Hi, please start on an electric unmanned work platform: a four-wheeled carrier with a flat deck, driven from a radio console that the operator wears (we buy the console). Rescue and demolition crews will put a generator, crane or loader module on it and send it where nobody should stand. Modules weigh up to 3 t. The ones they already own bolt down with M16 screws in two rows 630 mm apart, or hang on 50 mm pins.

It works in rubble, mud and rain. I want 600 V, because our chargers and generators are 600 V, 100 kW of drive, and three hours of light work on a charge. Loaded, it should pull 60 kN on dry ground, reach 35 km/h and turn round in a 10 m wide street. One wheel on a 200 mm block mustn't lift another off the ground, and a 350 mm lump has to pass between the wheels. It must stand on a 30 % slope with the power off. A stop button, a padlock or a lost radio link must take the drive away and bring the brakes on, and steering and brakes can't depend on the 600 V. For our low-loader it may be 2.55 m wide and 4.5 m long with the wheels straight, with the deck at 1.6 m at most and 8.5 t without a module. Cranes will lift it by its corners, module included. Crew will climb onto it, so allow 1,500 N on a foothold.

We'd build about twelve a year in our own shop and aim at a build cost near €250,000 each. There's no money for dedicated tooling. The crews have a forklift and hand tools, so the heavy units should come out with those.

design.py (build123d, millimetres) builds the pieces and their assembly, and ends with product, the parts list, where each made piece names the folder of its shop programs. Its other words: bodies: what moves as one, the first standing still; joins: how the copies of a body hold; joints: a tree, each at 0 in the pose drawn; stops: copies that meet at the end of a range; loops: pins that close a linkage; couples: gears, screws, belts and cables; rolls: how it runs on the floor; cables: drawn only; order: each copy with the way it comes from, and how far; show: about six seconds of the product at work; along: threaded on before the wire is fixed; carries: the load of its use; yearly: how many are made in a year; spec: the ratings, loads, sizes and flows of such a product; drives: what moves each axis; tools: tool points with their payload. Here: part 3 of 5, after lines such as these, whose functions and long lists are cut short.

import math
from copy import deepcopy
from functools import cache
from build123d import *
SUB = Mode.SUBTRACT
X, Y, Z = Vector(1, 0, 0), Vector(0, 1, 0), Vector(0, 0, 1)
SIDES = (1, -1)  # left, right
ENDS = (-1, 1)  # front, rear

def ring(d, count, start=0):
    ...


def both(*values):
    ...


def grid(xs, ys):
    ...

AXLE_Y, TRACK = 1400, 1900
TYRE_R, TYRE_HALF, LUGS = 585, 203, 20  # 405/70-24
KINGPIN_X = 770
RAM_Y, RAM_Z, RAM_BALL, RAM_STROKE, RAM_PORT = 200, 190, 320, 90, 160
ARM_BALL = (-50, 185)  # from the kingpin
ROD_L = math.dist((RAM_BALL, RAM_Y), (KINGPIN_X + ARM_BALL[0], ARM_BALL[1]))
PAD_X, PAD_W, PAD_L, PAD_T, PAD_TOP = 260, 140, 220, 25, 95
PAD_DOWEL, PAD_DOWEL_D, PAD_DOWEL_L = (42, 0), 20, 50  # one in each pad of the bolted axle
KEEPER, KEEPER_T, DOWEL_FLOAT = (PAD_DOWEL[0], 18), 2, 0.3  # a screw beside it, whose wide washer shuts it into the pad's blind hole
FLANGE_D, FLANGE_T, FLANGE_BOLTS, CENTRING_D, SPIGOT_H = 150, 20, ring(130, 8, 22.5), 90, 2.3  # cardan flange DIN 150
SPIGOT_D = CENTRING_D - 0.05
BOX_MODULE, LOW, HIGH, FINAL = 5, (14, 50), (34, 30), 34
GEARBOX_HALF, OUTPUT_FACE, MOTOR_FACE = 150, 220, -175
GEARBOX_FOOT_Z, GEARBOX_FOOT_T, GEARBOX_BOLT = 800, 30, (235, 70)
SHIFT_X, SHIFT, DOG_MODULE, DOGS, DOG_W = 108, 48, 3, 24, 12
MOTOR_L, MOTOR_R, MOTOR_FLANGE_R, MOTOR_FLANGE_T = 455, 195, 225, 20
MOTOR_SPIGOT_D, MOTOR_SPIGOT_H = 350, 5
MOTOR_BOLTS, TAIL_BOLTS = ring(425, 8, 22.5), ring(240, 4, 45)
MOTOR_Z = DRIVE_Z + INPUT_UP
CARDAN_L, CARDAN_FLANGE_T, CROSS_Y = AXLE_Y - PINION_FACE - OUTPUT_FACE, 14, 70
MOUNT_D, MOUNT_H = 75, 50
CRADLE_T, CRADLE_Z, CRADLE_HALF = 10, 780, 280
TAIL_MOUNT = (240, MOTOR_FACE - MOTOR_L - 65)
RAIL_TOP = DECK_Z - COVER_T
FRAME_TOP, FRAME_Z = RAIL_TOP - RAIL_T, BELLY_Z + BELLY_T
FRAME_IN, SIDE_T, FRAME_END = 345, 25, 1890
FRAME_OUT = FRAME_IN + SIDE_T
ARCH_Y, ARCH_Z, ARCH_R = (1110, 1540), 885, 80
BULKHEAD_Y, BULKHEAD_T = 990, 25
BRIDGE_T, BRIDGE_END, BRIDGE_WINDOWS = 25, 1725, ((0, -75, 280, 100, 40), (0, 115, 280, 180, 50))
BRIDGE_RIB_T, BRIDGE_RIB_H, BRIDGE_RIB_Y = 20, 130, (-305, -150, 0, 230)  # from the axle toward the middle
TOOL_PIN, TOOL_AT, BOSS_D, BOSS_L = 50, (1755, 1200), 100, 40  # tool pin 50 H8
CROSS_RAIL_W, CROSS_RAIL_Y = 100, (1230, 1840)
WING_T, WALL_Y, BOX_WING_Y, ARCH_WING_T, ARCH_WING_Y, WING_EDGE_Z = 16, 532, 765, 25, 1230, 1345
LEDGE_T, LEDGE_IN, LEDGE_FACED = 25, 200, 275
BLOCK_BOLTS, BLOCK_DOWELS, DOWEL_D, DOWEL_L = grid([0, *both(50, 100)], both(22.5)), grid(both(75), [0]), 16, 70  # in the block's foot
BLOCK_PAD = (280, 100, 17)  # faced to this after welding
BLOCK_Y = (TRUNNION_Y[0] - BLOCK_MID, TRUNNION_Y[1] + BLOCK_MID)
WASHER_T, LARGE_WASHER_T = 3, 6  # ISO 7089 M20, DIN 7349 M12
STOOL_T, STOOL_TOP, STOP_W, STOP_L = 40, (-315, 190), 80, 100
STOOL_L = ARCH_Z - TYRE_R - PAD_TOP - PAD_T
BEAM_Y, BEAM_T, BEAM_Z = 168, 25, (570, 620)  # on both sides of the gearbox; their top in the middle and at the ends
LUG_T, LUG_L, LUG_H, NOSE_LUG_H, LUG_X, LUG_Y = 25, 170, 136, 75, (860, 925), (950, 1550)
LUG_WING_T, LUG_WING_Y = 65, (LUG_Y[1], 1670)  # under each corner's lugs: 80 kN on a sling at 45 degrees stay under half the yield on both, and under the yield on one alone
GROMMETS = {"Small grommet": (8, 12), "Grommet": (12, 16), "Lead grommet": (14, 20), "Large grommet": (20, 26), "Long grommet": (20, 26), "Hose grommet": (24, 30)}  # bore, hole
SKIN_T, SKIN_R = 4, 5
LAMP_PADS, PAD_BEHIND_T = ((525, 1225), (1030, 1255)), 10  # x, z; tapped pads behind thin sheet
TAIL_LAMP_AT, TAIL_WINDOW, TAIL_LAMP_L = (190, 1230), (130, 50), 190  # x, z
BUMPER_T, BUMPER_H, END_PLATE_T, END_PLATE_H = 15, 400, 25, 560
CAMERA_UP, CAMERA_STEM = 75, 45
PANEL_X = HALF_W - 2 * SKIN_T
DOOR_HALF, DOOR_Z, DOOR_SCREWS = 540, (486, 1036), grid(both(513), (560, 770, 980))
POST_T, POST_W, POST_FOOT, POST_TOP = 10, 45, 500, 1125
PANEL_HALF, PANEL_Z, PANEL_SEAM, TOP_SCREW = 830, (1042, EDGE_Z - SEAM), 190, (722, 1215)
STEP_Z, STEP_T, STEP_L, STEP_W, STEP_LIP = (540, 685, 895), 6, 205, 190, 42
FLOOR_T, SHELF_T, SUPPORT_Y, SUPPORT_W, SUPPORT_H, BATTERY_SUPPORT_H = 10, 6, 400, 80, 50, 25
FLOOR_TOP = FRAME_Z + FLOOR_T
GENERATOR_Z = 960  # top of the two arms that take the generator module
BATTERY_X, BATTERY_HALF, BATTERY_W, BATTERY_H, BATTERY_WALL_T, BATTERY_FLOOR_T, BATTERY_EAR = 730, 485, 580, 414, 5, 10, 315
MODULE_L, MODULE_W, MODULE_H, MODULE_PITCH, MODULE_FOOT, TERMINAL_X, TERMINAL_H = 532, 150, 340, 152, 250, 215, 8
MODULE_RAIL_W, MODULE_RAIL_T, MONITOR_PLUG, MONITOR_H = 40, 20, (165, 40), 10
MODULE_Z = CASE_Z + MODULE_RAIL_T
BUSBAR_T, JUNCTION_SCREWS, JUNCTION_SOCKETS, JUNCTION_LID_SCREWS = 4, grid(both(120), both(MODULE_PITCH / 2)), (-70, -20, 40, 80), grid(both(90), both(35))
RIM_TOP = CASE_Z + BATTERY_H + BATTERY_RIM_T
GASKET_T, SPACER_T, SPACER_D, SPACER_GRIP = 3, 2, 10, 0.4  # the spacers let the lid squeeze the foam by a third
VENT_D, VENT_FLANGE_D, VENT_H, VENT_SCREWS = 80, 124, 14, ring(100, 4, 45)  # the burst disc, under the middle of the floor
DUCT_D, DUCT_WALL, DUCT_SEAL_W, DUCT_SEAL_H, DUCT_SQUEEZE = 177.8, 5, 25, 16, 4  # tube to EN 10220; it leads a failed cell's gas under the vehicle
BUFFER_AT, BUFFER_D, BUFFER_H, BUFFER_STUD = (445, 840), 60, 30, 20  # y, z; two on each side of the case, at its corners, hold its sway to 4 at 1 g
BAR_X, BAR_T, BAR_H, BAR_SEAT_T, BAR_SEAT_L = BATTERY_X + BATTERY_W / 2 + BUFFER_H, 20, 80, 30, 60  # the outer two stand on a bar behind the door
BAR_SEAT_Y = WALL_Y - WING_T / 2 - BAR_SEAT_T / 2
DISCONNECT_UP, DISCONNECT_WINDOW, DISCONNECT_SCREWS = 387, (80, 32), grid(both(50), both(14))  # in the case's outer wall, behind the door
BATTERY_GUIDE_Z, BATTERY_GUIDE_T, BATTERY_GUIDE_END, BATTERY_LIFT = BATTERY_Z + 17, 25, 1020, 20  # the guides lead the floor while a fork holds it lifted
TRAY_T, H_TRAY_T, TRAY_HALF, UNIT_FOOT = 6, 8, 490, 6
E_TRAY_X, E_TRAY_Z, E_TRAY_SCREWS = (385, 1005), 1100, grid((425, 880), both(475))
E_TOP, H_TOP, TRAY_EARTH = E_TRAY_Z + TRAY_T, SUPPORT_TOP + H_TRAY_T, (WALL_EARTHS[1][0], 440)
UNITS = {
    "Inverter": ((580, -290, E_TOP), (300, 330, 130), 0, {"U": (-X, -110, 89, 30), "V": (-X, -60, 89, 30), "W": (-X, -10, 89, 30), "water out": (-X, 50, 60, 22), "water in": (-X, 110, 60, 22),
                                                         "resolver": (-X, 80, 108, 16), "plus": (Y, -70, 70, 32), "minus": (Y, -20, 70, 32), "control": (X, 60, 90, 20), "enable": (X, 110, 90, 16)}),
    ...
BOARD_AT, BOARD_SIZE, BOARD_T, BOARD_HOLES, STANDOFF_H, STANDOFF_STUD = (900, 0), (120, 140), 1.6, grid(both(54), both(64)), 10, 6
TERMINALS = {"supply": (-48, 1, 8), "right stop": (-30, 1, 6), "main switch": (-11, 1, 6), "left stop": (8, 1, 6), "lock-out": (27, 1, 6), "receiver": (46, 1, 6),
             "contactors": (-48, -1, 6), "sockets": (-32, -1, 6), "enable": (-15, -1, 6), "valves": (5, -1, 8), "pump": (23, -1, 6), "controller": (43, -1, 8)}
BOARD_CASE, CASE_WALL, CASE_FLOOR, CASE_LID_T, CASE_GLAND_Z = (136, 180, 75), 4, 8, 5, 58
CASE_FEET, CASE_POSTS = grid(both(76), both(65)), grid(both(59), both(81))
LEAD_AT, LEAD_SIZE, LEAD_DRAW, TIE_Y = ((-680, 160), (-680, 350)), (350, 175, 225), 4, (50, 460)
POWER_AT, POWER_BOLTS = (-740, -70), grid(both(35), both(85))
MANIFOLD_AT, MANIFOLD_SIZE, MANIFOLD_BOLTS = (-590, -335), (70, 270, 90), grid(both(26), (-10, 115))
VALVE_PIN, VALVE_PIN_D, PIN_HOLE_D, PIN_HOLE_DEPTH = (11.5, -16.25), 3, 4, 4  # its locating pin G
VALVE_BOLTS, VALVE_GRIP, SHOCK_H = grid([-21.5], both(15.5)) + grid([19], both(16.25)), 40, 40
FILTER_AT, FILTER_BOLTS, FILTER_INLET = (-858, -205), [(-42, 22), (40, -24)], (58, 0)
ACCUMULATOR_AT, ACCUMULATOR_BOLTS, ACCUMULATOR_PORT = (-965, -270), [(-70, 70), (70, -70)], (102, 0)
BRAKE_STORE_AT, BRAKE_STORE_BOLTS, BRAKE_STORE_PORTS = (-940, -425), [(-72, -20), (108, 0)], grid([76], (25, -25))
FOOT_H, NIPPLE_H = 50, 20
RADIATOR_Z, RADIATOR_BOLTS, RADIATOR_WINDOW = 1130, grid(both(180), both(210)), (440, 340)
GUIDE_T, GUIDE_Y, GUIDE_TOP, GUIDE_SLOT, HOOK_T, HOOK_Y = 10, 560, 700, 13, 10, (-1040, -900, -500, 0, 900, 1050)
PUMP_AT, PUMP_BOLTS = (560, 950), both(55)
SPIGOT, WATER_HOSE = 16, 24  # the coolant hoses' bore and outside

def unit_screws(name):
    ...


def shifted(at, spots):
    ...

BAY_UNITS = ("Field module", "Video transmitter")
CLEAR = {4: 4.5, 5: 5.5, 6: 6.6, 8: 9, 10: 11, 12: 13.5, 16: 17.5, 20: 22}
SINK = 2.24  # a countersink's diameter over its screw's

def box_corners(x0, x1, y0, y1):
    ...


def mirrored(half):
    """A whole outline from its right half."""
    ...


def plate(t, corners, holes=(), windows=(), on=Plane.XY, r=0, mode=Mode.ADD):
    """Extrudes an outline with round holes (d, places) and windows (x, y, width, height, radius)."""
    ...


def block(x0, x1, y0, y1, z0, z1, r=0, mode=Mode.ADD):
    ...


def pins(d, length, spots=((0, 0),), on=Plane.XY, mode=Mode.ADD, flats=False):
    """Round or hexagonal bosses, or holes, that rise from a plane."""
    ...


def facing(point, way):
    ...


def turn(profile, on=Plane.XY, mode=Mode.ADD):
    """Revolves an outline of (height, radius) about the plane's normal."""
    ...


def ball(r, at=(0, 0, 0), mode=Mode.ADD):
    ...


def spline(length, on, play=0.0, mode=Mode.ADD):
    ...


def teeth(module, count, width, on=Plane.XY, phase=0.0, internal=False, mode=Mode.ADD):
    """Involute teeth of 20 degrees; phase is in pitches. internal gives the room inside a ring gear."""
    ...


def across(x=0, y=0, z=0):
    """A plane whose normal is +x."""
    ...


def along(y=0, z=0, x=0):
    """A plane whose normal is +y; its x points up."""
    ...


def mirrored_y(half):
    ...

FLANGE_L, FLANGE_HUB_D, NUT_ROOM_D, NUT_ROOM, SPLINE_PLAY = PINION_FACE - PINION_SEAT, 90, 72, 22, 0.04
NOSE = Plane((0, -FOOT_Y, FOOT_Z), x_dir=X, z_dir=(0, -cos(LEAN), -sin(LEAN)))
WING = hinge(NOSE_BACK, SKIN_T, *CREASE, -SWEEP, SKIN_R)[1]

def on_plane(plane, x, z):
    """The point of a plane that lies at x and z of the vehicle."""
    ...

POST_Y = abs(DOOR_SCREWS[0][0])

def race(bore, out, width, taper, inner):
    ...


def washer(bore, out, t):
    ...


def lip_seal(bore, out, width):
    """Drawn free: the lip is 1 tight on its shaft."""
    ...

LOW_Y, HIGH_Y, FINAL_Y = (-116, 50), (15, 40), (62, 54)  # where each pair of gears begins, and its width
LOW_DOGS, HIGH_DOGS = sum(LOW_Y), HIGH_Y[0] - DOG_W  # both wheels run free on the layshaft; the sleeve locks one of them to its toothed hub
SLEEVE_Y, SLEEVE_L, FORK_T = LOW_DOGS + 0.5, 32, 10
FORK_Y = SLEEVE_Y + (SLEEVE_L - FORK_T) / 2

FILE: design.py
def make_high_wheel():
    with BuildPart() as part:
        teeth(BOX_MODULE, HIGH[1], HIGH_Y[1], along(HIGH_Y[0]), 0.5)
        teeth(DOG_MODULE, DOGS, DOG_W, along(HIGH_DOGS))
        pins(50.1, HIGH_Y[1] + DOG_W, on=along(HIGH_DOGS), mode=SUB)
    return part.part

def make_dog_sleeve():
    near, far, end = FORK_Y - 0.2, FORK_Y + FORK_T + 0.2, SLEEVE_Y + SLEEVE_L
    with BuildPart() as part:
        turn([(SLEEVE_Y, 0), (SLEEVE_Y, 58), (near, 58), (near, 48), (far, 48), (far, 58), (end, 58), (end, 0)], along())
        teeth(DOG_MODULE, DOGS, SLEEVE_L, along(SLEEVE_Y), internal=True, mode=SUB)
    return part.part


def make_shift_fork():
    with BuildPart() as part:
        plate(FORK_T, mirrored([(60, -8), (60, 40), (14, SHIFT_X + 14)]), [(96.4, [(0, 0)])], on=along(FORK_Y))
        turn([(FORK_Y, 0), (FORK_Y, 9), (165, 9), (165, 21.9), (180, 21.9), (180, 0)], along(0, 0, SHIFT_X))
    return part.part


def make_shift_actuator():
    with BuildPart() as part:
        turn([(GEARBOX_HALF, 9.05), (GEARBOX_HALF, 32), (160, 32), (160, 28), (262, 28), (262, 9), (280, 9), (280, 0), (180 + SHIFT, 0), (180 + SHIFT, 22), (165, 22), (165, 9.05)], along())
    return part.part


def make_output_shaft():
    back = OUTPUT_FACE - FLANGE_T
    with BuildPart() as part:
        turn(mirrored([(0, 28), (120, 28), (120, 22.5), (166, 22.5), (166, 42), (back, 42), (back, FLANGE_D / 2), (OUTPUT_FACE, FLANGE_D / 2), (OUTPUT_FACE, SPIGOT_D / 2), (OUTPUT_FACE + SPIGOT_H, SPIGOT_D / 2), (OUTPUT_FACE + SPIGOT_H, 0)]), along())
        teeth(BOX_MODULE, FINAL, FINAL_Y[1], along(FINAL_Y[0]))
        for y in (-OUTPUT_FACE, back):
            pins(12, FLANGE_T, FLANGE_BOLTS, along(y), SUB)
    return part.part


def make_gearbox_bearing_cone():
    return race(45, 100, 26, 3, True)


def make_gearbox_bearing_cup():
    return race(45, 100, 26, 3, False)


def make_output_seal():
    return lip_seal(45, 65, 10)


PHASE_Y, PHASE_UP, WATER_Y, WATER_UP = (-225, -175, -125), 240, (-65, -330), 110  # the motor's glands and coolant ports
MOTOR_EARTH = Plane((0, -245, 275), x_dir=-Y, z_dir=Z)


def make_motor_housing():
    end = -MOTOR_L
    with BuildPart() as part:
        turn([(0, 36), (0, MOTOR_FLANGE_R), (-MOTOR_FLANGE_T, MOTOR_FLANGE_R), (-MOTOR_FLANGE_T, MOTOR_R), (end + 8, MOTOR_R), (end, MOTOR_R - 8), (end, 70), (end - 35, 70), (end - 35, 0),
              (end - 28, 0), (end - 28, 56), (end + 6, 56), (end + 6, 62.5), (end + 30, 62.5), (end + 30, 172), (-30, 172), (-30, 62.5), (-6, 62.5), (-6, 36)], along())
        spigot = MOTOR_SPIGOT_D / 2 - 0.02
        turn([(0, spigot - 15), (0, spigot), (MOTOR_SPIGOT_H - 1, spigot), (MOTOR_SPIGOT_H, spigot - 1), (MOTOR_SPIGOT_H, spigot - 15)], along())
        block(-62, 62, PHASE_Y[0] - 45, PHASE_Y[-1] + 45, 178, 275, 10)  # terminal box
        pins(30, 28, grid(PHASE_Y, [PHASE_UP]), across(62), flats=True)
        pins(SPIGOT, 60, grid(WATER_Y, [WATER_UP]), across(145))
        pins(16, 20, on=along(end - 55))  # the resolver's plug
        turn([(-60, 179), (-60, 187), (end + 70, 187), (end + 70, 179)], along(), SUB)  # water jacket
        pins(CLEAR[12], MOTOR_FLANGE_T, MOTOR_BOLTS, along(-MOTOR_FLANGE_T), SUB)
        pins(12, 24, TAIL_BOLTS, along(end), SUB)
        pins(6, 10, on=MOTOR_EARTH.offset(-10), mode=SUB)
    return part.part


def make_stator():
    with BuildPart() as part:
        turn([(-90, 118), (-90, 124), (-50, 128), (-45, 160), (-90, 164), (-90, 172), (-365, 172), (-365, 164), (-410, 160), (-405, 128), (-365, 124), (-365, 118)], along())
    return part.part


def make_rotor():
    with BuildPart() as part:
        turn([(0, 0), (0, 35), (-30, 35), (-30, 42), (-90, 42), (-90, 117), (-365, 117), (-365, 42), (30 - MOTOR_L, 42), (30 - MOTOR_L, 35), (6 - MOTOR_L, 35), (6 - MOTOR_L, 20), (-MOTOR_L - 22, 20), (-MOTOR_L - 22, 0)], along())
        pins(36, 275, ring(140, 6), along(-365), SUB)
        spline(53, along(-53), SPLINE_PLAY, SUB)
    return part.part


def make_motor_bearing_inner():  # 6214
    return race(70, 125, 24, 0, True)


def make_motor_bearing_outer():
    return race(70, 125, 24, 0, False)


def make_resolver():
    return washer(42, 112, 16)


def yoke(on, back):
    """A cardan fork whose eyes lie on the plane's normal, open toward the plane's +y."""
    for side in (-48, 30):
        with BuildSketch(on.offset(side)) as ear:
            with Locations((0, -back / 2)):
                Rectangle(44, back)
            Circle(22)
            Circle(14, mode=SUB)
        extrude(ear.sketch, 18, dir=on.z_dir)


def make_flange_yoke():
    with BuildPart() as part:
        turn([(3, 0), (3, CENTRING_D / 2), (1, CENTRING_D / 2), (0, CENTRING_D / 2 + 1), (0, FLANGE_D / 2), (CARDAN_FLANGE_T, FLANGE_D / 2), (CARDAN_FLANGE_T, 52), (30, 46), (30, 0)], along())
        yoke(Plane((0, CROSS_Y, 0), x_dir=-Z, z_dir=X), CROSS_Y - 10)
        pins(CLEAR[12], CARDAN_FLANGE_T, FLANGE_BOLTS, along(), SUB)
    return part.part


def make_cardan_cross():
    with BuildPart() as part:
        pins(28, 96, on=across(-48))
        pins(28, 96, on=Plane.XY.offset(-48))
        ball(24)
    return part.part


def make_cardan_tube():
    end = CARDAN_L - 2 * CROSS_Y - 80
    with BuildPart() as part:
        turn([(36, 0), (36, 50), (50, 50), (66, 40), (end - 170, 40), (end - 155, 34), (end, 34), (end, 24), (end - 160, 24), (end - 175, 35), (66, 35), (66, 0)], along())
        yoke(Plane((0, 0, 0), x_dir=-X, z_dir=Z), 44)
    return part.part


def make_slip_yoke():
    with BuildPart() as part:
        turn([(36, 0), (36, 50), (50, 50), (64, 24), (210, 24), (210, 0)], along())
        yoke(Plane((0, 0, 0), x_dir=-X, z_dir=Z), 44)
    return part.part


# ---------------------------------------------------------------- Electric and hydraulic units, bought
GLAND_L = 24


def port_on(name, key):
    """Where a port leaves its unit's case, and which way."""
    _, (w, l, _), _, ports = UNITS[name]
    way, offset, z, d = ports[key]
    x, y = offset if way.Z else (way.X * w / 2, offset) if way.X else (offset, way.Y * l / 2)
    return Vector(x, y, z), way, d


def gland(at, way, d):
    turn([(0, 0), (0, d / 2), (10, d / 2), (10, d / 2 - 2), (GLAND_L, d / 2 - 3), (GLAND_L, 0)], facing(at, way))


def cased(name):
    _, (w, l, h), fins, ports = UNITS[name]
    with BuildPart() as part:
        block(*both(w / 2, l / 2), 0, h - 12 * bool(fins), 8)
        chamfer(part.edges().group_by(Axis.Z)[-1], 3)
        for k in range(fins):
            y = (k - (fins - 1) / 2) * (l - 60) / (fins - 1)
            block(12 - w / 2, w / 2 - 12, y - 2, y + 2, h - 12, h)
        pins(34, h, [(x + math.copysign(5, x), y + math.copysign(5, y)) for x, y in unit_screws(name)], Plane.XY.offset(UNIT_FOOT), SUB)
        pins(CLEAR[6], UNIT_FOOT, unit_screws(name), mode=SUB)
        for key in ports:
            gland(*port_on(name, key))
    return part.part


def make_inverter():
    return cased("Inverter")


def make_distribution_unit():
    return cased("Distribution unit")


def make_converter():
    return cased("Converter")


def make_controller():
    return cased("Controller")


def make_receiver():
    return cased("Receiver")


def make_fuse_box():
    return cased("Fuse box")


def make_field_module():
    return cased("Field module")


def make_video_transmitter():
    return cased("Video transmitter")


def make_board_case():
    w, l, h = BOARD_CASE
    with BuildPart() as part:
        block(*both(w / 2, l / 2), 0, h, 6)
        block(*both(w / 2 - CASE_WALL, l / 2 - CASE_WALL), CASE_FLOOR, h, 2, SUB)
        for x, y in CASE_POSTS:
            block(x - 6, x + 6, y - 6, y + 6, 0, h, 3)
        pins(4, 10, CASE_POSTS, Plane.XY.offset(h - 10), SUB)
        for y in {y for _, y in CASE_FEET}:
            plate(UNIT_FOOT, box_corners(*both(w / 2 + 16), y - 10, y + 10), [(CLEAR[6], [at for at in CASE_FEET if at[1] == y])], r=4)
        pins(4, STANDOFF_STUD + 1, BOARD_HOLES, Plane.XY.offset(CASE_FLOOR - STANDOFF_STUD - 1), SUB)
        for x, edge, d in TERMINALS.values():
            gland((x, edge * l / 2, CASE_GLAND_Z), edge * Y, d + 8)
            pins(d, CASE_WALL + GLAND_L, on=facing((x, edge * (l / 2 - CASE_WALL), CASE_GLAND_Z), edge * Y), mode=SUB)
    return part.part


def make_case_lid():  # its seal is left out
    with BuildPart() as part:
        plate(CASE_LID_T, box_corners(*both(BOARD_CASE[0] / 2, BOARD_CASE[1] / 2)), [(CLEAR[4], CASE_POSTS)], r=6)
    return part.part


AERIAL_STEM = 22


def make_aerial():
    with BuildPart() as part:
        turn([(-AERIAL_STEM, 0), (-AERIAL_STEM, 10), (0, 10), (0, 32), (10, 32), (14, 24), (76, 20), (85, 12), (85, 0)])
    return part.part


def make_video_aerial():
    with BuildPart() as part:
        turn([(-AERIAL_STEM, 0), (-AERIAL_STEM, 10), (0, 10), (0, 45), (12, 45), (22, 36), (24, 0)])
    return part.part


def make_battery_module():
    with BuildPart() as part:
        block(*both(MODULE_L / 2, MODULE_W / 2), 0, MODULE_H, 6)
        for s in SIDES:
            block(*sorted((s * (MODULE_FOOT - 14), s * MODULE_L)), -16, 16, 12, MODULE_H, 5, SUB)
        pins(30, TERMINAL_H, grid(both(TERMINAL_X), [0]), Plane.XY.offset(MODULE_H))
        pins(12, MONITOR_H, [(s * MONITOR_PLUG[0], s * MONITOR_PLUG[1]) for s in SIDES], Plane.XY.offset(MODULE_H))
        pins(8, 16, grid(both(TERMINAL_X), [0]), Plane.XY.offset(MODULE_H + TERMINAL_H - 16), SUB)
        pins(6, 12, grid(both(JUNCTION_SCREWS[0][0]), [0]), Plane.XY.offset(MODULE_H - 12), SUB)
        pins(CLEAR[8], 12, grid(both(MODULE_FOOT), [0]), mode=SUB)
    return part.part


JUNCTION_H = RIM_TOP - MODULE_Z - MODULE_H


def make_junction_box():
    with BuildPart() as part:
        plate(UNIT_FOOT, box_corners(*both(135, 95)), [(CLEAR[6], JUNCTION_SCREWS)], r=8)
        block(*both(105, 95), 0, JUNCTION_H, 8)
        pins(30, 20, grid(JUNCTION_SOCKETS, [0]), Plane.XY.offset(JUNCTION_H))
        for e in ENDS:
            pins(30, GLAND_L, on=facing((60, e * 95, 35), e * Y))
            pins(12, GLAND_L, on=facing((-60, e * 95, 35), e * Y))  # cell monitoring
        pins(6, 10, JUNCTION_LID_SCREWS, Plane.XY.offset(JUNCTION_H - 10), SUB)
    return part.part


DISCONNECT_FLANGE = BATTERY_W / 2 - BATTERY_WALL_T - 8


def make_disconnect_base():
    """It stands on the modules' top; its two leads bridge the middle of the pack."""
    up, (w, h), wall = DISCONNECT_UP - MODULE_RAIL_T - MODULE_H, DISCONNECT_WINDOW, BATTERY_W / 2
    with BuildPart() as part:
        plate(8, box_corners(-58, 58, up - 23, up + 23), [(6, shifted((0, up), DISCONNECT_SCREWS))], on=across(DISCONNECT_FLANGE), r=4)
        plate(wall - 240 + 8, box_corners(*both(w / 2 - 0.5), up - h / 2 + 0.5, up + h / 2 - 0.5), on=across(240), r=4)
        for e in ENDS:
            near, far = e * (MODULE_PITCH / 2 - 16), e * (MODULE_PITCH / 2 + 16)
            lead = [(TERMINAL_X - 16, near), (248, near), (248, e * 25), (266, e * 25), (266, far), (TERMINAL_X - 16, far)]
            plate(BUSBAR_T, lead[::e], [(CLEAR[8], [(TERMINAL_X, e * MODULE_PITCH / 2)])], on=Plane.XY.offset(TERMINAL_H))
        block(wall - 24, wall + 8, -32, 32, up - 9, up + 9, mode=SUB)
    return part.part


def make_disconnect_plug():
    up, wall = DISCONNECT_UP - MODULE_RAIL_T - MODULE_H, BATTERY_W / 2
    with BuildPart() as part:
        block(wall - 24, wall + 8, -32, 32, up - 9, up + 9)
        plate(24, box_corners(*both(40), up - 17, up + 17), on=across(wall + 8), r=5)
        plate(8, box_corners(*both(40), up - 50, up + 17), windows=[(0, up - 30, 64, 24, 5)], on=across(wall + 32), r=6)  # its handle, folded flat
    return part.part


def make_cable_lug():
    with BuildPart() as part:
        plate(BUSBAR_T, box_corners(-13, 24, -11, 11), [(8.4, [(0, 0)])], r=4)
        pins(18, 27, on=across(18, 0, 9))
    return part.part


EARTH_LUG_T, EARTH_LUG_END = 2, (28, 0, 5)


def make_earth_lug():
    with BuildPart() as part:
        plate(EARTH_LUG_T, box_corners(-8, 16, -6, 6), [(6.4, [(0, 0)])], r=3)
        pins(9, 17, on=across(EARTH_LUG_END[0] - 17, 0, EARTH_LUG_END[2]))
    return part.part


def make_spacer():
    return washer(6.4, SPACER_D, SPACER_T)


def make_vent():
    """Its O-ring lies outside the screws; ring and membrane are not drawn"""
    with BuildPart() as part:
        turn([(0, VENT_D / 2), (0, VENT_FLANGE_D / 2), (2 - VENT_H, VENT_FLANGE_D / 2), (-VENT_H, VENT_FLANGE_D / 2 - 2), (-VENT_H, 0), (2 - VENT_H, 0), (2 - VENT_H, VENT_D / 2)])
        pins(6, VENT_H - 2, VENT_SCREWS, Plane.XY.offset(2 - VENT_H), SUB)
    return part.part


def make_duct_seal():
    """Drawn free; its slot grips the duct's rim."""
    out, bore = DUCT_D / 2, DUCT_D / 2 - DUCT_WALL
    near, far = (out - DUCT_WALL / 2 + half for half in both(DUCT_SEAL_W / 2))
    with BuildPart() as part:
        turn([(0, bore), (-8, bore), (-8, near), (DUCT_SEAL_H - 3, near), (DUCT_SEAL_H, near + 3), (DUCT_SEAL_H, far - 3), (DUCT_SEAL_H - 3, far), (-8, far), (-8, out), (0, out)])
    return part.part


def make_buffer():
    r = BUFFER_D / 2
    with BuildPart() as part:
        turn([(-BUFFER_STUD, 0), (-BUFFER_STUD, 5), (0, 5), (0, r), (BUFFER_H - 3, r), (BUFFER_H, r - 3), (BUFFER_H, 0)])
    return part.part


def make_aerial_nut():
    with BuildPart() as part:
        pins(24, 5, flats=True)
        pins(20, 5, mode=SUB)
    return part.part


MOUNT_STUD = 18


def make_rubber_mount():
    with BuildPart() as part:
        turn([(-MOUNT_STUD, 0), (-MOUNT_STUD, 6), (0, 6), (0, MOUNT_D / 2), (4, MOUNT_D / 2), (10, MOUNT_D / 2 - 2), (MOUNT_H - 10, MOUNT_D / 2 - 2), (MOUNT_H - 4, MOUNT_D / 2), (MOUNT_H, MOUNT_D / 2), (MOUNT_H, 6), (MOUNT_H - 16, 6), (MOUNT_H - 16, 0)])
    return part.part


LEAD_POST = 140


def make_lead_battery():
    l, w, h = LEAD_SIZE
    with BuildPart() as part:
        block(*both(l / 2 - LEAD_DRAW, w / 2 - LEAD_DRAW), 0, h - 30, 8)
        block(*both(l / 2, w / 2), h - 30, h, 8)
        pins(22, TERMINAL_H, grid(both(LEAD_POST), [0]), Plane.XY.offset(h))
        pins(8, 16, grid(both(LEAD_POST), [0]), Plane.XY.offset(h + TERMINAL_H - 16), SUB)
    return part.part


POLE_FUSE_T = 12


def make_pole_fuse():
    with BuildPart() as part:
        plate(POLE_FUSE_T, box_corners(*both(11, 11)), [(8.4, [(0, 0)])], r=2)
    return part.part


def make_fuse_bolt():
    return cap_screw(8, 16 + POLE_FUSE_T)


def pole_cover(drop):
    """It hangs on the screw's head, over lug and pole; the cable leaves by a slot."""
    head, top = SOCKET_HEAD[8][0], BUSBAR_T + 8
    with BuildPart() as part:
        block(-19, 56, -17, 17, 1 - drop, top + 11, 6)
        block(-16, 53, -14, 14, -drop, top + 8, 3, SUB)
        block(50, 60, -7, 7, -drop, top + 4, mode=SUB)
        turn([(BUSBAR_T + 1, head / 2 - 0.2), (BUSBAR_T + 1, head / 2 + 3), (top + 8, head / 2 + 3), (top + 8, 0), (top, 0), (top, head / 2 - 0.2)])
    return part.part


def make_pole_cover():
    return pole_cover(TERMINAL_H)


def make_fuse_cover():
    return pole_cover(TERMINAL_H + POLE_FUSE_T)


def make_power_unit():
    """Motor toward +x, pump and relief valve in the middle, tank toward -x."""
    with BuildPart() as part:
        plate(UNIT_FOOT, box_corners(*both(50, 98)), [(CLEAR[6], POWER_BOLTS)], r=8)
        block(-45, 45, -70, 70, 0, 180, 6)
        turn([(45, 0), (45, 76), (250, 76), (250, 80), (285, 80), (295, 66), (295, 0)], across(0, 0, 105))
        turn([(-45, 0), (-45, 92), (-280, 92), (-300, 70), (-300, 0)], across(0, 0, 105))
        pins(44, 30, [(-220, 0)], Plane.XY.offset(190))  # filler
        block(100, 220, -45, 45, 170, 225, 6)  # speed controller with its line contactor
        pins(30, 40, on=along(-110, 140))  # hand pump, with the socket for its lever
        pins(16, 40, [(0, -100)], Plane.XY.offset(140))
        pins(20, 20, grid(both(20), [0]), Plane.XY.offset(180), flats=True)
    return part.part


def vessel_foot(bolts, body, ports):
    """A block with a lug for each screw, and its ports."""
    with BuildSketch() as lugs:
        for at in bolts:
            SlotCenterPoint((at[0] / 2, at[1] / 2), at, 24)
    extrude(lugs.sketch, UNIT_FOOT, dir=Z)
    pins(CLEAR[6], UNIT_FOOT, bolts, mode=SUB)
    block(*body, 0, FOOT_H, 4)
    pins(20, NIPPLE_H, ports, Plane.XY.offset(FOOT_H), flats=True)


def make_accumulator():
    r, low, high = 86, 162, 254
    with BuildPart() as part:
        vessel_foot(ACCUMULATOR_BOLTS, (-28, ACCUMULATOR_PORT[0] + 16, *both(SENSOR_SIDE)), [ACCUMULATOR_PORT])
        pins(44, 38, on=Plane.XY.offset(FOOT_H))
        with BuildSketch(Plane.XZ):
            with Locations((0, (low + high) / 2)):
                SlotCenterToCenter(high - low, 2 * r, rotation=90)
            split(bisect_by=Plane.YZ)
        revolve()
    return part.part


def make_brake_accumulator():
    with BuildPart() as part:
        vessel_foot(BRAKE_STORE_BOLTS, (-30, SENSOR_END, *both(40)), BRAKE_STORE_PORTS)
        pins(40, 38, on=Plane.XY.offset(FOOT_H))
        ball(60, (0, 0, 140))
    return part.part


FILTER_H, SENSOR_SIDE, SENSOR_END, SENSOR_UP = 200, 24, BRAKE_STORE_PORTS[0][0] + 16, 38


def make_oil_filter():
    with BuildPart() as part:
        vessel_foot(FILTER_BOLTS, (0, FILTER_INLET[0] + 14, *both(14)), [FILTER_INLET])
        turn([(0, 0), (0, 36), (FOOT_H + 14, 36), (FOOT_H + 14, 34), (FILTER_H - 32, 34), (FILTER_H - NIPPLE_H, 22), (FILTER_H - NIPPLE_H, 0)])
        pins(20, NIPPLE_H, on=Plane.XY.offset(FILTER_H - NIPPLE_H), flats=True)
    return part.part


VALVE_BODY, VALVE_H, VALVE_PLUG = (-34, 32, -23, 23), 50, (112, 0, 25)


def valve(sides):
    """Its coils lie along x. Spool, ways and O-rings are not drawn"""
    x, _, z = VALVE_PLUG
    with BuildPart() as part:
        block(*VALVE_BODY, 0, VALVE_H, 3)
        for s in sides:
            turn([(s * at, r) for at, r in ((30, 0), (30, 12), (36, 12), (36, 22), (86, 22), (86, 14), (94, 14), (94, 0))], across(0, 0, z))
        pins(15, x - 94, on=across(94, 0, z))
        pins(VALVE_PIN_D, PIN_HOLE_DEPTH - 1, [VALVE_PIN], Plane.XY.offset(1 - PIN_HOLE_DEPTH))
        pins(CLEAR[5], VALVE_H, VALVE_BOLTS, mode=SUB)
        pins(10, VALVE_H, VALVE_BOLTS, Plane.XY.offset(VALVE_GRIP), SUB)
    return part.part


def make_steering_valve():
    return valve(SIDES)


def make_brake_valve():
    return valve([1])


def make_dump_valve():
    return valve([1])


def make_shock_valve():
    with BuildPart() as part:
        plate(SHOCK_H, box_corners(-45, 45, *VALVE_BODY[2:]), [(CLEAR[5], VALVE_BOLTS)], r=3)
        pins(22, 150, on=across(-75, 0, SHOCK_H / 2), flats=True)  # a relief cartridge for each line
        pins(VALVE_PIN_D, PIN_HOLE_DEPTH - 1, [VALVE_PIN], Plane.XY.offset(1 - PIN_HOLE_DEPTH))
        pins(PIN_HOLE_D, PIN_HOLE_DEPTH, [VALVE_PIN], Plane.XY.offset(SHOCK_H - PIN_HOLE_DEPTH), SUB)
    return part.part


def make_hose_fitting():
    with BuildPart() as part:
        turn([(-11, 3.5), (-11, 7), (0, 7), (8, 7), (8, 8), (30, 8), (30, 3.5)])
        pins(19, 8, flats=True)
        pins(7, 8, mode=SUB)
    return part.part


def make_port_plug():
    with BuildPart() as part:
        turn([(-11, 0), (-11, 7), (0, 7), (0, 9.5), (4, 9.5), (4, 0)])
        pins(6, 7, on=Plane.XY.offset(-3), mode=SUB, flats=True)
    return part.part


RADIATOR_PORTS = ((250, 110), (250, PUMP_AT[1] - RADIATOR_Z))


def make_radiator():
    """It lies on z = 0; the fan is above it."""
    with BuildPart() as part:
        plate(4, box_corners(*both(210, 224)), [(CLEAR[8], RADIATOR_BOLTS)], r=10)
        block(*both(228, 195), 0, 50)
        for s in SIDES:
            block(s * 250 - 24, s * 250 + 24, -200, 200, 0, 60, 10)
        pins(SPIGOT, 30, RADIATOR_PORTS, Plane.XY.offset(60))
        block(-160, 160, 194, 238, 14, 104, 8)  # expansion tank
        pins(50, 16, on=along(238, 66))  # filler cap
        pins(24, 4, [(100, 216)], Plane.XY.offset(104), flats=True)  # sight glass
    return part.part


def make_fan():
    with BuildPart() as part:
        turn([(50, 172), (50, 192), (56, 192), (56, 178), (105, 178), (105, 172)])
        pins(110, 65, on=Plane.XY.offset(56))
        for k in range(7):
            plate(4, box_corners(45, 175, -24, 24), on=(Pos(0, 0, 78) * Rot(0, 0, 360 * k / 7) * Rot(30, 0, 0)) * Plane.XY)
        for r in range(63, 172, 11):  # finger guard
            turn(box_corners(102, 105, r, r + 3))
        for spoke in (both(175, 4), both(4, 175)):
            block(*spoke, 101, 104)
    return part.part


def make_coolant_pump():
    with BuildPart() as part:
        plate(4, box_corners(*both(70, 30)), [(CLEAR[8], grid(PUMP_BOLTS, [0]))], r=8)
        block(-35, 35, -25, 25, 0, 30)
        turn([(-80, 0), (-80, 36), (20, 36), (20, 44), (55, 44), (60, SPIGOT / 2), (90, SPIGOT / 2), (90, 0)], along(0, 60))
        pins(SPIGOT, 75, on=across(0, 38, 70))
    return part.part


def make_stop_button():
    with BuildPart() as part:
        turn([(-16, 0), (-16, 11), (0, 11), (0, 15), (11, 15), (11, 10), (20, 10), (20, 20), (33, 20), (39, 12), (39, 0)])
    return part.part


def make_stop_contacts():
    """The fixing ring with both contact blocks."""
    with BuildPart() as part:
        block(-15, 15, -20, 20, -44, 0, 3)
        pins(22, 15, on=Plane.XY.offset(-15), mode=SUB)
    return part.part


def make_switch_handle():
    with BuildPart() as part:
        turn([(-16, 0), (-16, 11), (0, 11), (0, 30), (8, 30), (10, 24), (16, 24), (16, 0)])
        block(-7, 7, -28, 28, 10, 40, 4)
        pins(8, 14, on=across(-7, 18, 28), mode=SUB)  # for a padlock
    return part.part


def make_lock_out_contacts():
    return make_stop_contacts()


SWITCH_DEPTH, SWITCH_GLANDS, AUXILIARY_UP = 60, both(16), 21


def make_main_switch():
    with BuildPart() as part:
        block(*both(34, 30), -SWITCH_DEPTH, 0, 6)
        pins(22, 15, on=Plane.XY.offset(-15), mode=SUB)
        for x in SWITCH_GLANDS:
            gland((x, 0, -SWITCH_DEPTH), -Z, 26)
        gland((0, AUXILIARY_UP, -SWITCH_DEPTH), -Z, 14)
    return part.part


def make_power_socket():
    with BuildPart() as part:
        turn([(-55, 0), (-55, 16), (-30, 16), (-24, 30), (0, 30), (0, 42), (6, 42), (6, 36), (34, 36), (38, 32), (38, 0)])
    return part.part


def make_socket_nut():
    with BuildPart() as part:
        pins(72, 8, flats=True)
        pins(60, 8, mode=SUB)
    return part.part


def make_camera():
    with BuildPart() as part:
        block(*both(30, 22), 0, 32, 6)
        pins(20, CAMERA_STEM, on=Plane.XY.offset(-CAMERA_STEM))
        pins(20, 4, on=Plane.XY.offset(28), mode=SUB)
    return part.part


LAMP_L = (on_plane(WING, *LAMP_PADS[1]) - on_plane(WING, *LAMP_PADS[0])).length
LAMP_DEPTH = 36


def make_lamp():
    """Its dark lens lies on z = 0, behind the nose's slot."""
    with BuildPart() as part:
        plate(4, mirrored_y([(-14, 62), (LAMP_L + 14, 22)]), [(7, [(0, 0), (LAMP_L, 0)])], on=Plane.XY.offset(PAD_BEHIND_T), r=6)
        plate(LAMP_DEPTH, mirrored_y([(24, 58), (LAMP_L - 24, 24)]), r=10)
    return part.part


def make_tail_lamp():
    with BuildPart() as part:
        plate(4, box_corners(-14, TAIL_LAMP_L + 14, -25, 25), [(7, [(0, 0), (TAIL_LAMP_L, 0)])], on=Plane.XY.offset(PAD_BEHIND_T), r=6)
        plate(LAMP_DEPTH, box_corners(24, TAIL_LAMP_L - 24, -32, 32), r=10)
    return part.part


def make_flap_knob():
    with BuildPart() as part:
        turn([(-16, 0), (-16, 4), (0, 4), (0, 24), (8, 24), (11, 20), (11, 0)])
    return part.part


# ---------------------------------------------------------------- Fasteners
SOCKET_HEAD = {4: (7, 3), 5: (8.5, 4), 6: (10, 5), 8: (13, 6), 10: (16, 8), 12: (18, 10), 20: (30, 17)}  # head and key, ISO 4762
BUTTON_HEAD = {6: (10.5, 3.3, 4), 8: (14, 4.4, 5)}  # ISO 7380
NUTS = {8: (13, 6.8), 30: (46, 15)}


def shank(d, length):
    return [(-length, 0), (-length, d / 2 - 0.6), (0.6 - length, d / 2)]


@cache
def cap_screw(d, length):
    head, key = SOCKET_HEAD[d]
    with BuildPart() as part:
        turn([*shank(d, length), (0, d / 2), (0, head / 2), (0.9 * d, head / 2), (d, head / 2 - d / 10), (d, 0)])
        pins(key, d, on=Plane.XY.offset(0.45 * d), mode=SUB, flats=True)
    return part.part


@cache
def sunk_screw(d, length):
    with BuildPart() as part:
        turn([*shank(d, length), (-(SINK - 1) * d / 2, d / 2), (0, SINK * d / 2), (0, 0)])
        pins(d * 2 // 3, d, on=Plane.XY.offset(-0.44 * d), mode=SUB, flats=True)
    return part.part


@cache
def button_screw(d, length):
    head, height, key = BUTTON_HEAD[d]
    with BuildPart() as part:
        with BuildSketch(Plane.XZ):
            with BuildLine():
                Polyline((0.22 * head, height), (0, height), *[(r, z) for z, r in shank(d, length)], (d / 2, 0), (head / 2, 0), (head / 2, 0.15 * height))
                ThreePointArc((head / 2, 0.15 * height), (0.38 * head, 0.68 * height), (0.22 * head, height))
            make_face()
        revolve()
        pins(key, height, on=Plane.XY.offset(0.4 * height), mode=SUB, flats=True)
    return part.part


@cache
def nut(d):
    flats, height = NUTS[d]
    with BuildPart() as part:
        pins(flats, height, flats=True)
        rim, drop = flats * 0.58, flats * 0.06
        turn([(0, d / 2), (0, flats / 2), (drop, rim), (height - drop, rim), (height, flats / 2), (height, d / 2)], mode=Mode.INTERSECT)
    return part.part


def make_lock_nut():
    with BuildPart() as part:
        add(nut(8))
        turn([(6.8, 4), (6.8, 6.1), (9.2, 5.2), (9.2, 4)])
    return part.part


WHEEL_NUT_H = 27


def make_wheel_nut():
    with BuildPart() as part:
        pins(30, WHEEL_NUT_H, flats=True)
        turn([(0, 0), (0, 22.5), (5, 22.5), (9, 17.5), (9, 0)])
        pins(20, WHEEL_NUT_H, mode=SUB)
    return part.part


def make_washer():
    return washer(21, 37, WASHER_T)


def make_large_washer():
    return washer(13, 30, LARGE_WASHER_T)


def dowel_pin(d, length):
    r, lead = d / 2, d / 10
    with BuildPart() as part:
        turn([(0, 0), (0, r - lead), (lead, r), (length - lead, r), (length, r - lead), (length, 0)])
    return part.part


def make_dowel():
    return dowel_pin(DOWEL_D, DOWEL_L)


def make_pad_dowel():
    return dowel_pin(PAD_DOWEL_D, PAD_DOWEL_L)


def make_keeper_washer():
    return washer(8.4, 24, KEEPER_T)


def make_tie_rod():
    with BuildPart() as part:
        turn([*shank(8, TIE_L), (0, 4), (0, 0)])
    return part.part


TIE_L = 255


def grommet(name, t):
    bore, neck = (d / 2 for d in GROMMETS[name])
    rim = neck + 3
    with BuildPart() as part:
        turn([(-3, bore), (-3, rim - 2), (0, rim), (0, neck), (t, neck), (t, rim), (t + 3, rim - 2), (t + 3, bore)])
    return part.part


def make_grommet():
    return grommet("Grommet", GUIDE_T)


def make_small_grommet():
    return grommet("Small grommet", GUIDE_T)


def make_lead_grommet():
    return grommet("Lead grommet", GUIDE_T)


def make_hose_grommet():
    return grommet("Hose grommet", GUIDE_T)


def make_large_grommet():
    return grommet("Large grommet", GUIDE_T)


def make_long_grommet():
    return grommet("Long grommet", SIDE_T)


def make_standoff():
    with BuildPart() as part:
        pins(7, STANDOFF_H, flats=True)
        pins(4, STANDOFF_STUD, on=Plane.XY.offset(-STANDOFF_STUD))
        pins(4, 8, on=Plane.XY.offset(STANDOFF_H - 8), mode=SUB)
    return part.part


def make_grease_nipple():
    with BuildPart() as part:
        turn([(-5.5, 0), (-5.5, 5), (0, 5), (0, 3), (7, 2.4), (9, 3.3), (11, 2), (11, 0)])
        pins(11, 4, flats=True)
    return part.part


def make_pinion_nut():
    return nut(30)


def make_axle_bolt():
    return cap_screw(20, 50)


def make_bolt_m20x55():
    return cap_screw(20, 55)


def make_trunnion_bolt():
    return cap_screw(20, 80)


def make_motor_bolt():
    return cap_screw(12, 40)


def make_bolt_m12x30():
    return cap_screw(12, 30)


def make_mount_bolt():
    return cap_screw(12, 25)


def make_screw_m8x16():
    return cap_screw(8, 16)


def make_screw_m8x20():
    return cap_screw(8, 20)


def make_screw_m8x25():
    return cap_screw(8, 25)


def make_bar_screw():
    return cap_screw(10, 40)


def make_vent_screw():
    return cap_screw(6, 20)


def make_screw_m6x12():
    return cap_screw(6, 12)


def make_screw_m6x8():
    return button_screw(6, 8)


def make_lid_screw():
    return button_screw(6, 12)


def make_board_screw():
    return cap_screw(4, 8)


def make_case_screw():
    return cap_screw(4, 12)


def make_valve_screw():
    return cap_screw(5, 50)


def make_stack_screw():
    return cap_screw(5, 90)


def make_manifold_screw():
    return cap_screw(8, 25)


def make_tray_screw():
    return cap_screw(10, 20)


def make_cover_screw():
    return sunk_screw(10, 25)


def make_bumper_screw():
    return sunk_screw(12, 35)


def make_skid_screw():
    return sunk_screw(12, 35)


def make_panel_screw():
    return button_screw(8, 16)


def make_rail_screw():
    return button_screw(8, 20)

# ---------------------------------------------------------------- Where each copy stands, what joins it, and the order in which it goes in
PLACES, BODIES, JOINS, ORDER, JOINTS, LOOPS, COUPLES = {}, {"frame": []}, [], [], [], [], []
HALF_TURN = Rot(0, 0, 180)
SIDE, END = {1: Location(), -1: HALF_TURN}, {-1: Location(), 1: HALF_TURN}
END_NAME, SIDE_NAME = {-1: "front", 1: "rear"}, {1: "left", -1: "right"}
AXLE = {e: Pos(0, e * AXLE_Y, TYRE_R) * END[e] for e in ENDS}
BEAM, KNUCKLE, LAMP, EARTHS, VALVES, SEATS, WHEELS = {-1: "frame", 1: "rear axle"}, {}, {}, {}, {}, {}, []
MOTOR = Pos(0, MOTOR_FACE, MOTOR_Z)
RADIATOR = Plane((0, BULKHEAD_Y - BULKHEAD_T, RADIATOR_Z), x_dir=X, z_dir=-Y).location
PUMP = Plane((FRAME_IN, *PUMP_AT), x_dir=Z, z_dir=-X).location
MANIFOLD = Pos(*MANIFOLD_AT, H_TOP)
UNIT_AT = {name: (Plane.YZ.location if name in BAY_UNITS else Location()) * Pos(*unit[0]) for name, unit in UNITS.items()}


def place(name, at, body="frame"):
    PLACES.setdefault(name, []).append(at.location if isinstance(at, Plane) else at)
    BODIES.setdefault(body, []).append(f"{name}-{len(PLACES[name])}")
    return BODIES[body][-1]


def point(at, *p):
    return (at * Pos(*p)).position


def heading(at, way):
    return point(at, *way) - at.position


def fit(copies, way, travel, steps=ORDER):
    steps.append({"put": [copies] if isinstance(copies, str) else list(copies), "from": list(way), "travel": travel})
    return copies


def fit_by(copies, path, steps=ORDER):
    steps.append({"put": [copies] if isinstance(copies, str) else list(copies), "path": [list(p) for p in path]})
    return copies


def group(name, steps):
    ORDER.append({"group": name, "steps": steps})
    return "@" + name


def first(copies):
    return [{"put": [copies] if isinstance(copies, str) else list(copies)}]


def weld(copy, *others):
    """MAG fillet welds."""
    JOINS.extend([copy, other, "weld"] for other in others)
    return copy


def screws(name, on, spots, steps=ORDER, body="frame", travel=70):
    """Screws or nuts that bear on a plane."""
    on = on.location if isinstance(on, Plane) else on
    return fit([place(name, on * Pos(x, y), body) for x, y in spots], heading(on, Z), travel, steps)


def screws_by(name, on, spots, path):
    """Screws that are brought in round a corner."""
    return fit_by([place(name, on * Pos(x, y)) for x, y in spots], path)


def washered(name, on, spots, travel=70):
    """Bolts M20 10.9 on washers, tightened on bare faces."""
    screws("Washer", on, spots, travel=travel)
    screws(name, on * level(WASHER_T), spots, travel=travel)


def earth(key, on, path, steps=ORDER):
    """One end of an earth strap, on bare metal, under a screw of its own."""
    EARTHS[key] = on
    fit_by(place("Earth lug", on), path, steps)
    fit_by(place("Screw M6x8", on * level(EARTH_LUG_T)), path, steps)


def level(z):
    return Pos(0, 0, z)


def upright(x):
    return Plane.YZ.offset(x).location


def steer(hand, ram):
    """A knuckle's angle with its ram this far off centre; hand is the end of the axle, in the axle's own x."""
    to_ram = (hand * (RAM_BALL - KINGPIN_X) + ram, RAM_Y)
    arm, reach = math.hypot(*ARM_BALL), math.hypot(*to_ram)
    spread = math.acos((arm ** 2 + reach ** 2 - ROD_L ** 2) / (2 * arm * reach))
    return math.degrees(math.atan2(to_ram[1], to_ram[0]) - hand * spread - math.atan2(ARM_BALL[1], hand * ARM_BALL[0]))


def joint(name, on, at, axis, travel=None, kind="hinge", moves=None):
    JOINTS.append({"name": name, "type": kind, "on": on, "moves": moves or name, "at": list(at), "axis": list(axis), **({"range": travel} if travel else {})})
    return name


def couple(follows, drive, ratio, *between):
    """Gears, joints and clutches inside a bought axle or gearbox."""
    COUPLES.append({"follows": follows, "drive": drive, "ratio": ratio, "between": list(between), "unit": True})


def bearing(name, at, inner, outer, rings=("cone", "cup")):
    return [place(f"{name} {rings[0]}", at, inner), place(f"{name} {rings[1]}", at, outer)]


def weld_chassis():
    # The frame is set up by its tabs and scribed lines, tacked, and turned for welding; then its trunnion pads, axle seats and gearbox ledges are faced, and it is drilled, bored and painted as one
    side_plate = {s: place("Side plate", upright(FRAME_IN if s > 0 else -FRAME_OUT)) for s in SIDES}
    ORDER.extend(first(side_plate[1]))
    bridge = {}
    for e in ENDS:
        bulkhead = fit(weld(place("Bulkhead", END[e] * Plane.XZ.offset(BULKHEAD_Y - BULKHEAD_T).location), *side_plate.values()), -X, 800)
        bridge[e] = fit(weld(place("Axle bridge", AXLE[e] * level(ARCH_Z - TYRE_R)), *side_plate.values(), bulkhead), -X, 800)
        fit([weld(place("Bridge rib", AXLE[e] * Pos(0, y, ARCH_Z + BRIDGE_T - TYRE_R) * Plane.XZ.offset(-BRIDGE_RIB_T / 2).location), *side_plate.values(), bridge[e]) for y in BRIDGE_RIB_Y], Z, 500)
        fit(weld(place("End plate", END[e] * NOSE.offset(-SKIN_T - BUMPER_T - END_PLATE_T).location), *side_plate.values()), -X, 800)
        fit(weld(place("Belly beam", END[e] * Plane.XZ.offset(BEAM_Y).location), *side_plate.values()), -X, 800)
    fit([weld(place("Trunnion pad", AXLE[1] * Pos(0, y, ARCH_Z - BLOCK_PAD[2] - TYRE_R)), bridge[1]) for y in BLOCK_Y], -Z, 450)
    fit(side_plate[-1], -X, 200)
    top_rail, edge_rail = {}, {}
    for s in SIDES:
        fit(weld(place("Gearbox ledge", SIDE[s] * level(GEARBOX_FOOT_Z - LEDGE_T)), side_plate[s]), Z, 700)
        fit(weld(place("Motor ledge", Pos(0, TAIL_MOUNT[1], CRADLE_Z - MOUNT_H - LEDGE_T) * SIDE[s]), side_plate[s]), Z, 750)
        fit([weld(place("Tool boss", facing((s * FRAME_IN, e * TOOL_AT[0], TOOL_AT[1]), -s * X)), side_plate[s]) for e in ENDS], Z, 300)
        fit(weld(place("Rock stop", Pos(0, AXLE_Y, ARCH_Z) * SIDE[s] * Pos(PAD_X, 0)), bridge[1]), -Z, 450)
        stool = fit(weld(place("Axle stool", Pos(s * PAD_X, -AXLE_Y, ARCH_Z - STOOL_L) * upright(-STOOL_T / 2)), bridge[-1]), -Z, 450)
        SEATS[s] = fit(weld(place("Axle seat", Pos(s * PAD_X, -AXLE_Y, TYRE_R + PAD_TOP) * SIDE[s]), stool), -Z, 300)
    fit([weld(place("Hose guide", Plane.XZ.offset(y)), side_plate[-1]) for y in both(GUIDE_Y)], -Z, 300)
    fit([weld(place("Cable hook", Plane.XZ.offset(-y)), side_plate[-1]) for y in HOOK_Y], Z, 200)
    for s in SIDES:
        top_rail[s] = fit(weld(place("Top rail", SIDE[s] * level(FRAME_TOP)), side_plate[s]), Z, 100)
    fit([weld(place("Cross rail", Pos(0, y, FRAME_TOP)), *top_rail.values()) for y in both(*CROSS_RAIL_Y)], Z, 100)
    for s in SIDES:
        wings, wall = [], {}
        for e in ENDS:
            def wing(name, y, t=WING_T):
                wings.append(fit(weld(place(name, Pos(0, e * y) * SIDE[s] * Plane.XZ.offset(-t / 2).location), side_plate[s], top_rail[s]), s * X, 800))
                return wings[-1]

            wall[e] = wing("Box wall", WALL_Y)
            box_wing = wing("Box wing", BOX_WING_Y)
            wing("Arch wing", ARCH_WING_Y, ARCH_WING_T)
            for y in LUG_WING_Y:
                wing("Lug wing", y, LUG_WING_T)
            fit(weld(place("Shoulder floor", Pos(0, e * (WALL_Y + WING_T + BOX_WING_Y) / 2, PANEL_Z[0]) * SIDE[s]), wall[e], box_wing), s * X, 800)
            fit(weld(place("Hook rest", Pos(s * (PANEL_X - POST_T / 2), 0) * SIDE[e] * upright(-POST_T / 2)), box_wing), s * X, 100)
            if s > 0:
                guide = Pos(0, 0, BATTERY_GUIDE_Z + BATTERY_GUIDE_T / 2) * Rot(90 - 90 * e, 0, 0) * level(-BATTERY_GUIDE_T / 2)
                fit(weld(place("Battery guide", guide), wall[e], side_plate[s]), X, 800)
                fit(weld(place("Buffer pad", upright(FRAME_OUT) * Pos(e * BUFFER_AT[0], BUFFER_AT[1])), side_plate[s]), X, 800)
                fit(weld(place("Bar seat", upright(BAR_X) * Pos(e * BAR_SEAT_Y, BUFFER_AT[1])), wall[e]), X, 200)
                fit(weld(place("Tray ledge", Pos(0, e * abs(E_TRAY_SCREWS[0][1]), E_TRAY_Z - WING_T / 2) * Rot(90 - 90 * e, 0, 0) * level(-WING_T / 2)), wall[e]), X, 800)
        floor = fit(weld(place("Box floor", SIDE[s] * level(FRAME_Z)), side_plate[s], *wall.values()), s * X, 800)
        fit([weld(place("Battery support" if s > 0 else "Tray support", Pos(0, y, FLOOR_TOP) * SIDE[s]), side_plate[s], floor) for y in both(SUPPORT_Y)], s * X, 800)
        if s > 0:
            fit(weld(place("Vent duct", Pos(BATTERY_X, 0, FLOOR_TOP)), floor), Z, 100)
        else:
            fit([weld(place("Generator arm", Pos(0, y, GENERATOR_Z - SUPPORT_H) * SIDE[s]), side_plate[s]) for y in both(SUPPORT_Y)], s * X, 800)
        edge_rail[s] = fit(weld(place("Edge rail", SIDE[s] * level(FRAME_TOP)), *wings), Z, 100)
        for x in LUG_X:
            fit([weld(place("Nose lug" if y == -LUG_Y[1] else "Deck lug", Pos(s * x, y, RAIL_TOP) * upright(-LUG_T / 2)), edge_rail[s]) for y in both(*LUG_Y)], Z, 200)
        for e in ENDS:
            post = fit(weld(place("Door post", Pos(s * (PANEL_X - POST_T / 2), e * POST_Y) * SIDE[e] * upright(-POST_T / 2)), wall[e]), s * X, 100)
            fit([weld(place("Step" if s * e > 0 else "Counter step", Pos(s * PANEL_X, e * DOOR_HALF, z - STEP_T) * SIDE[s]), wall[e], post) for z in STEP_Z], s * X, 300)
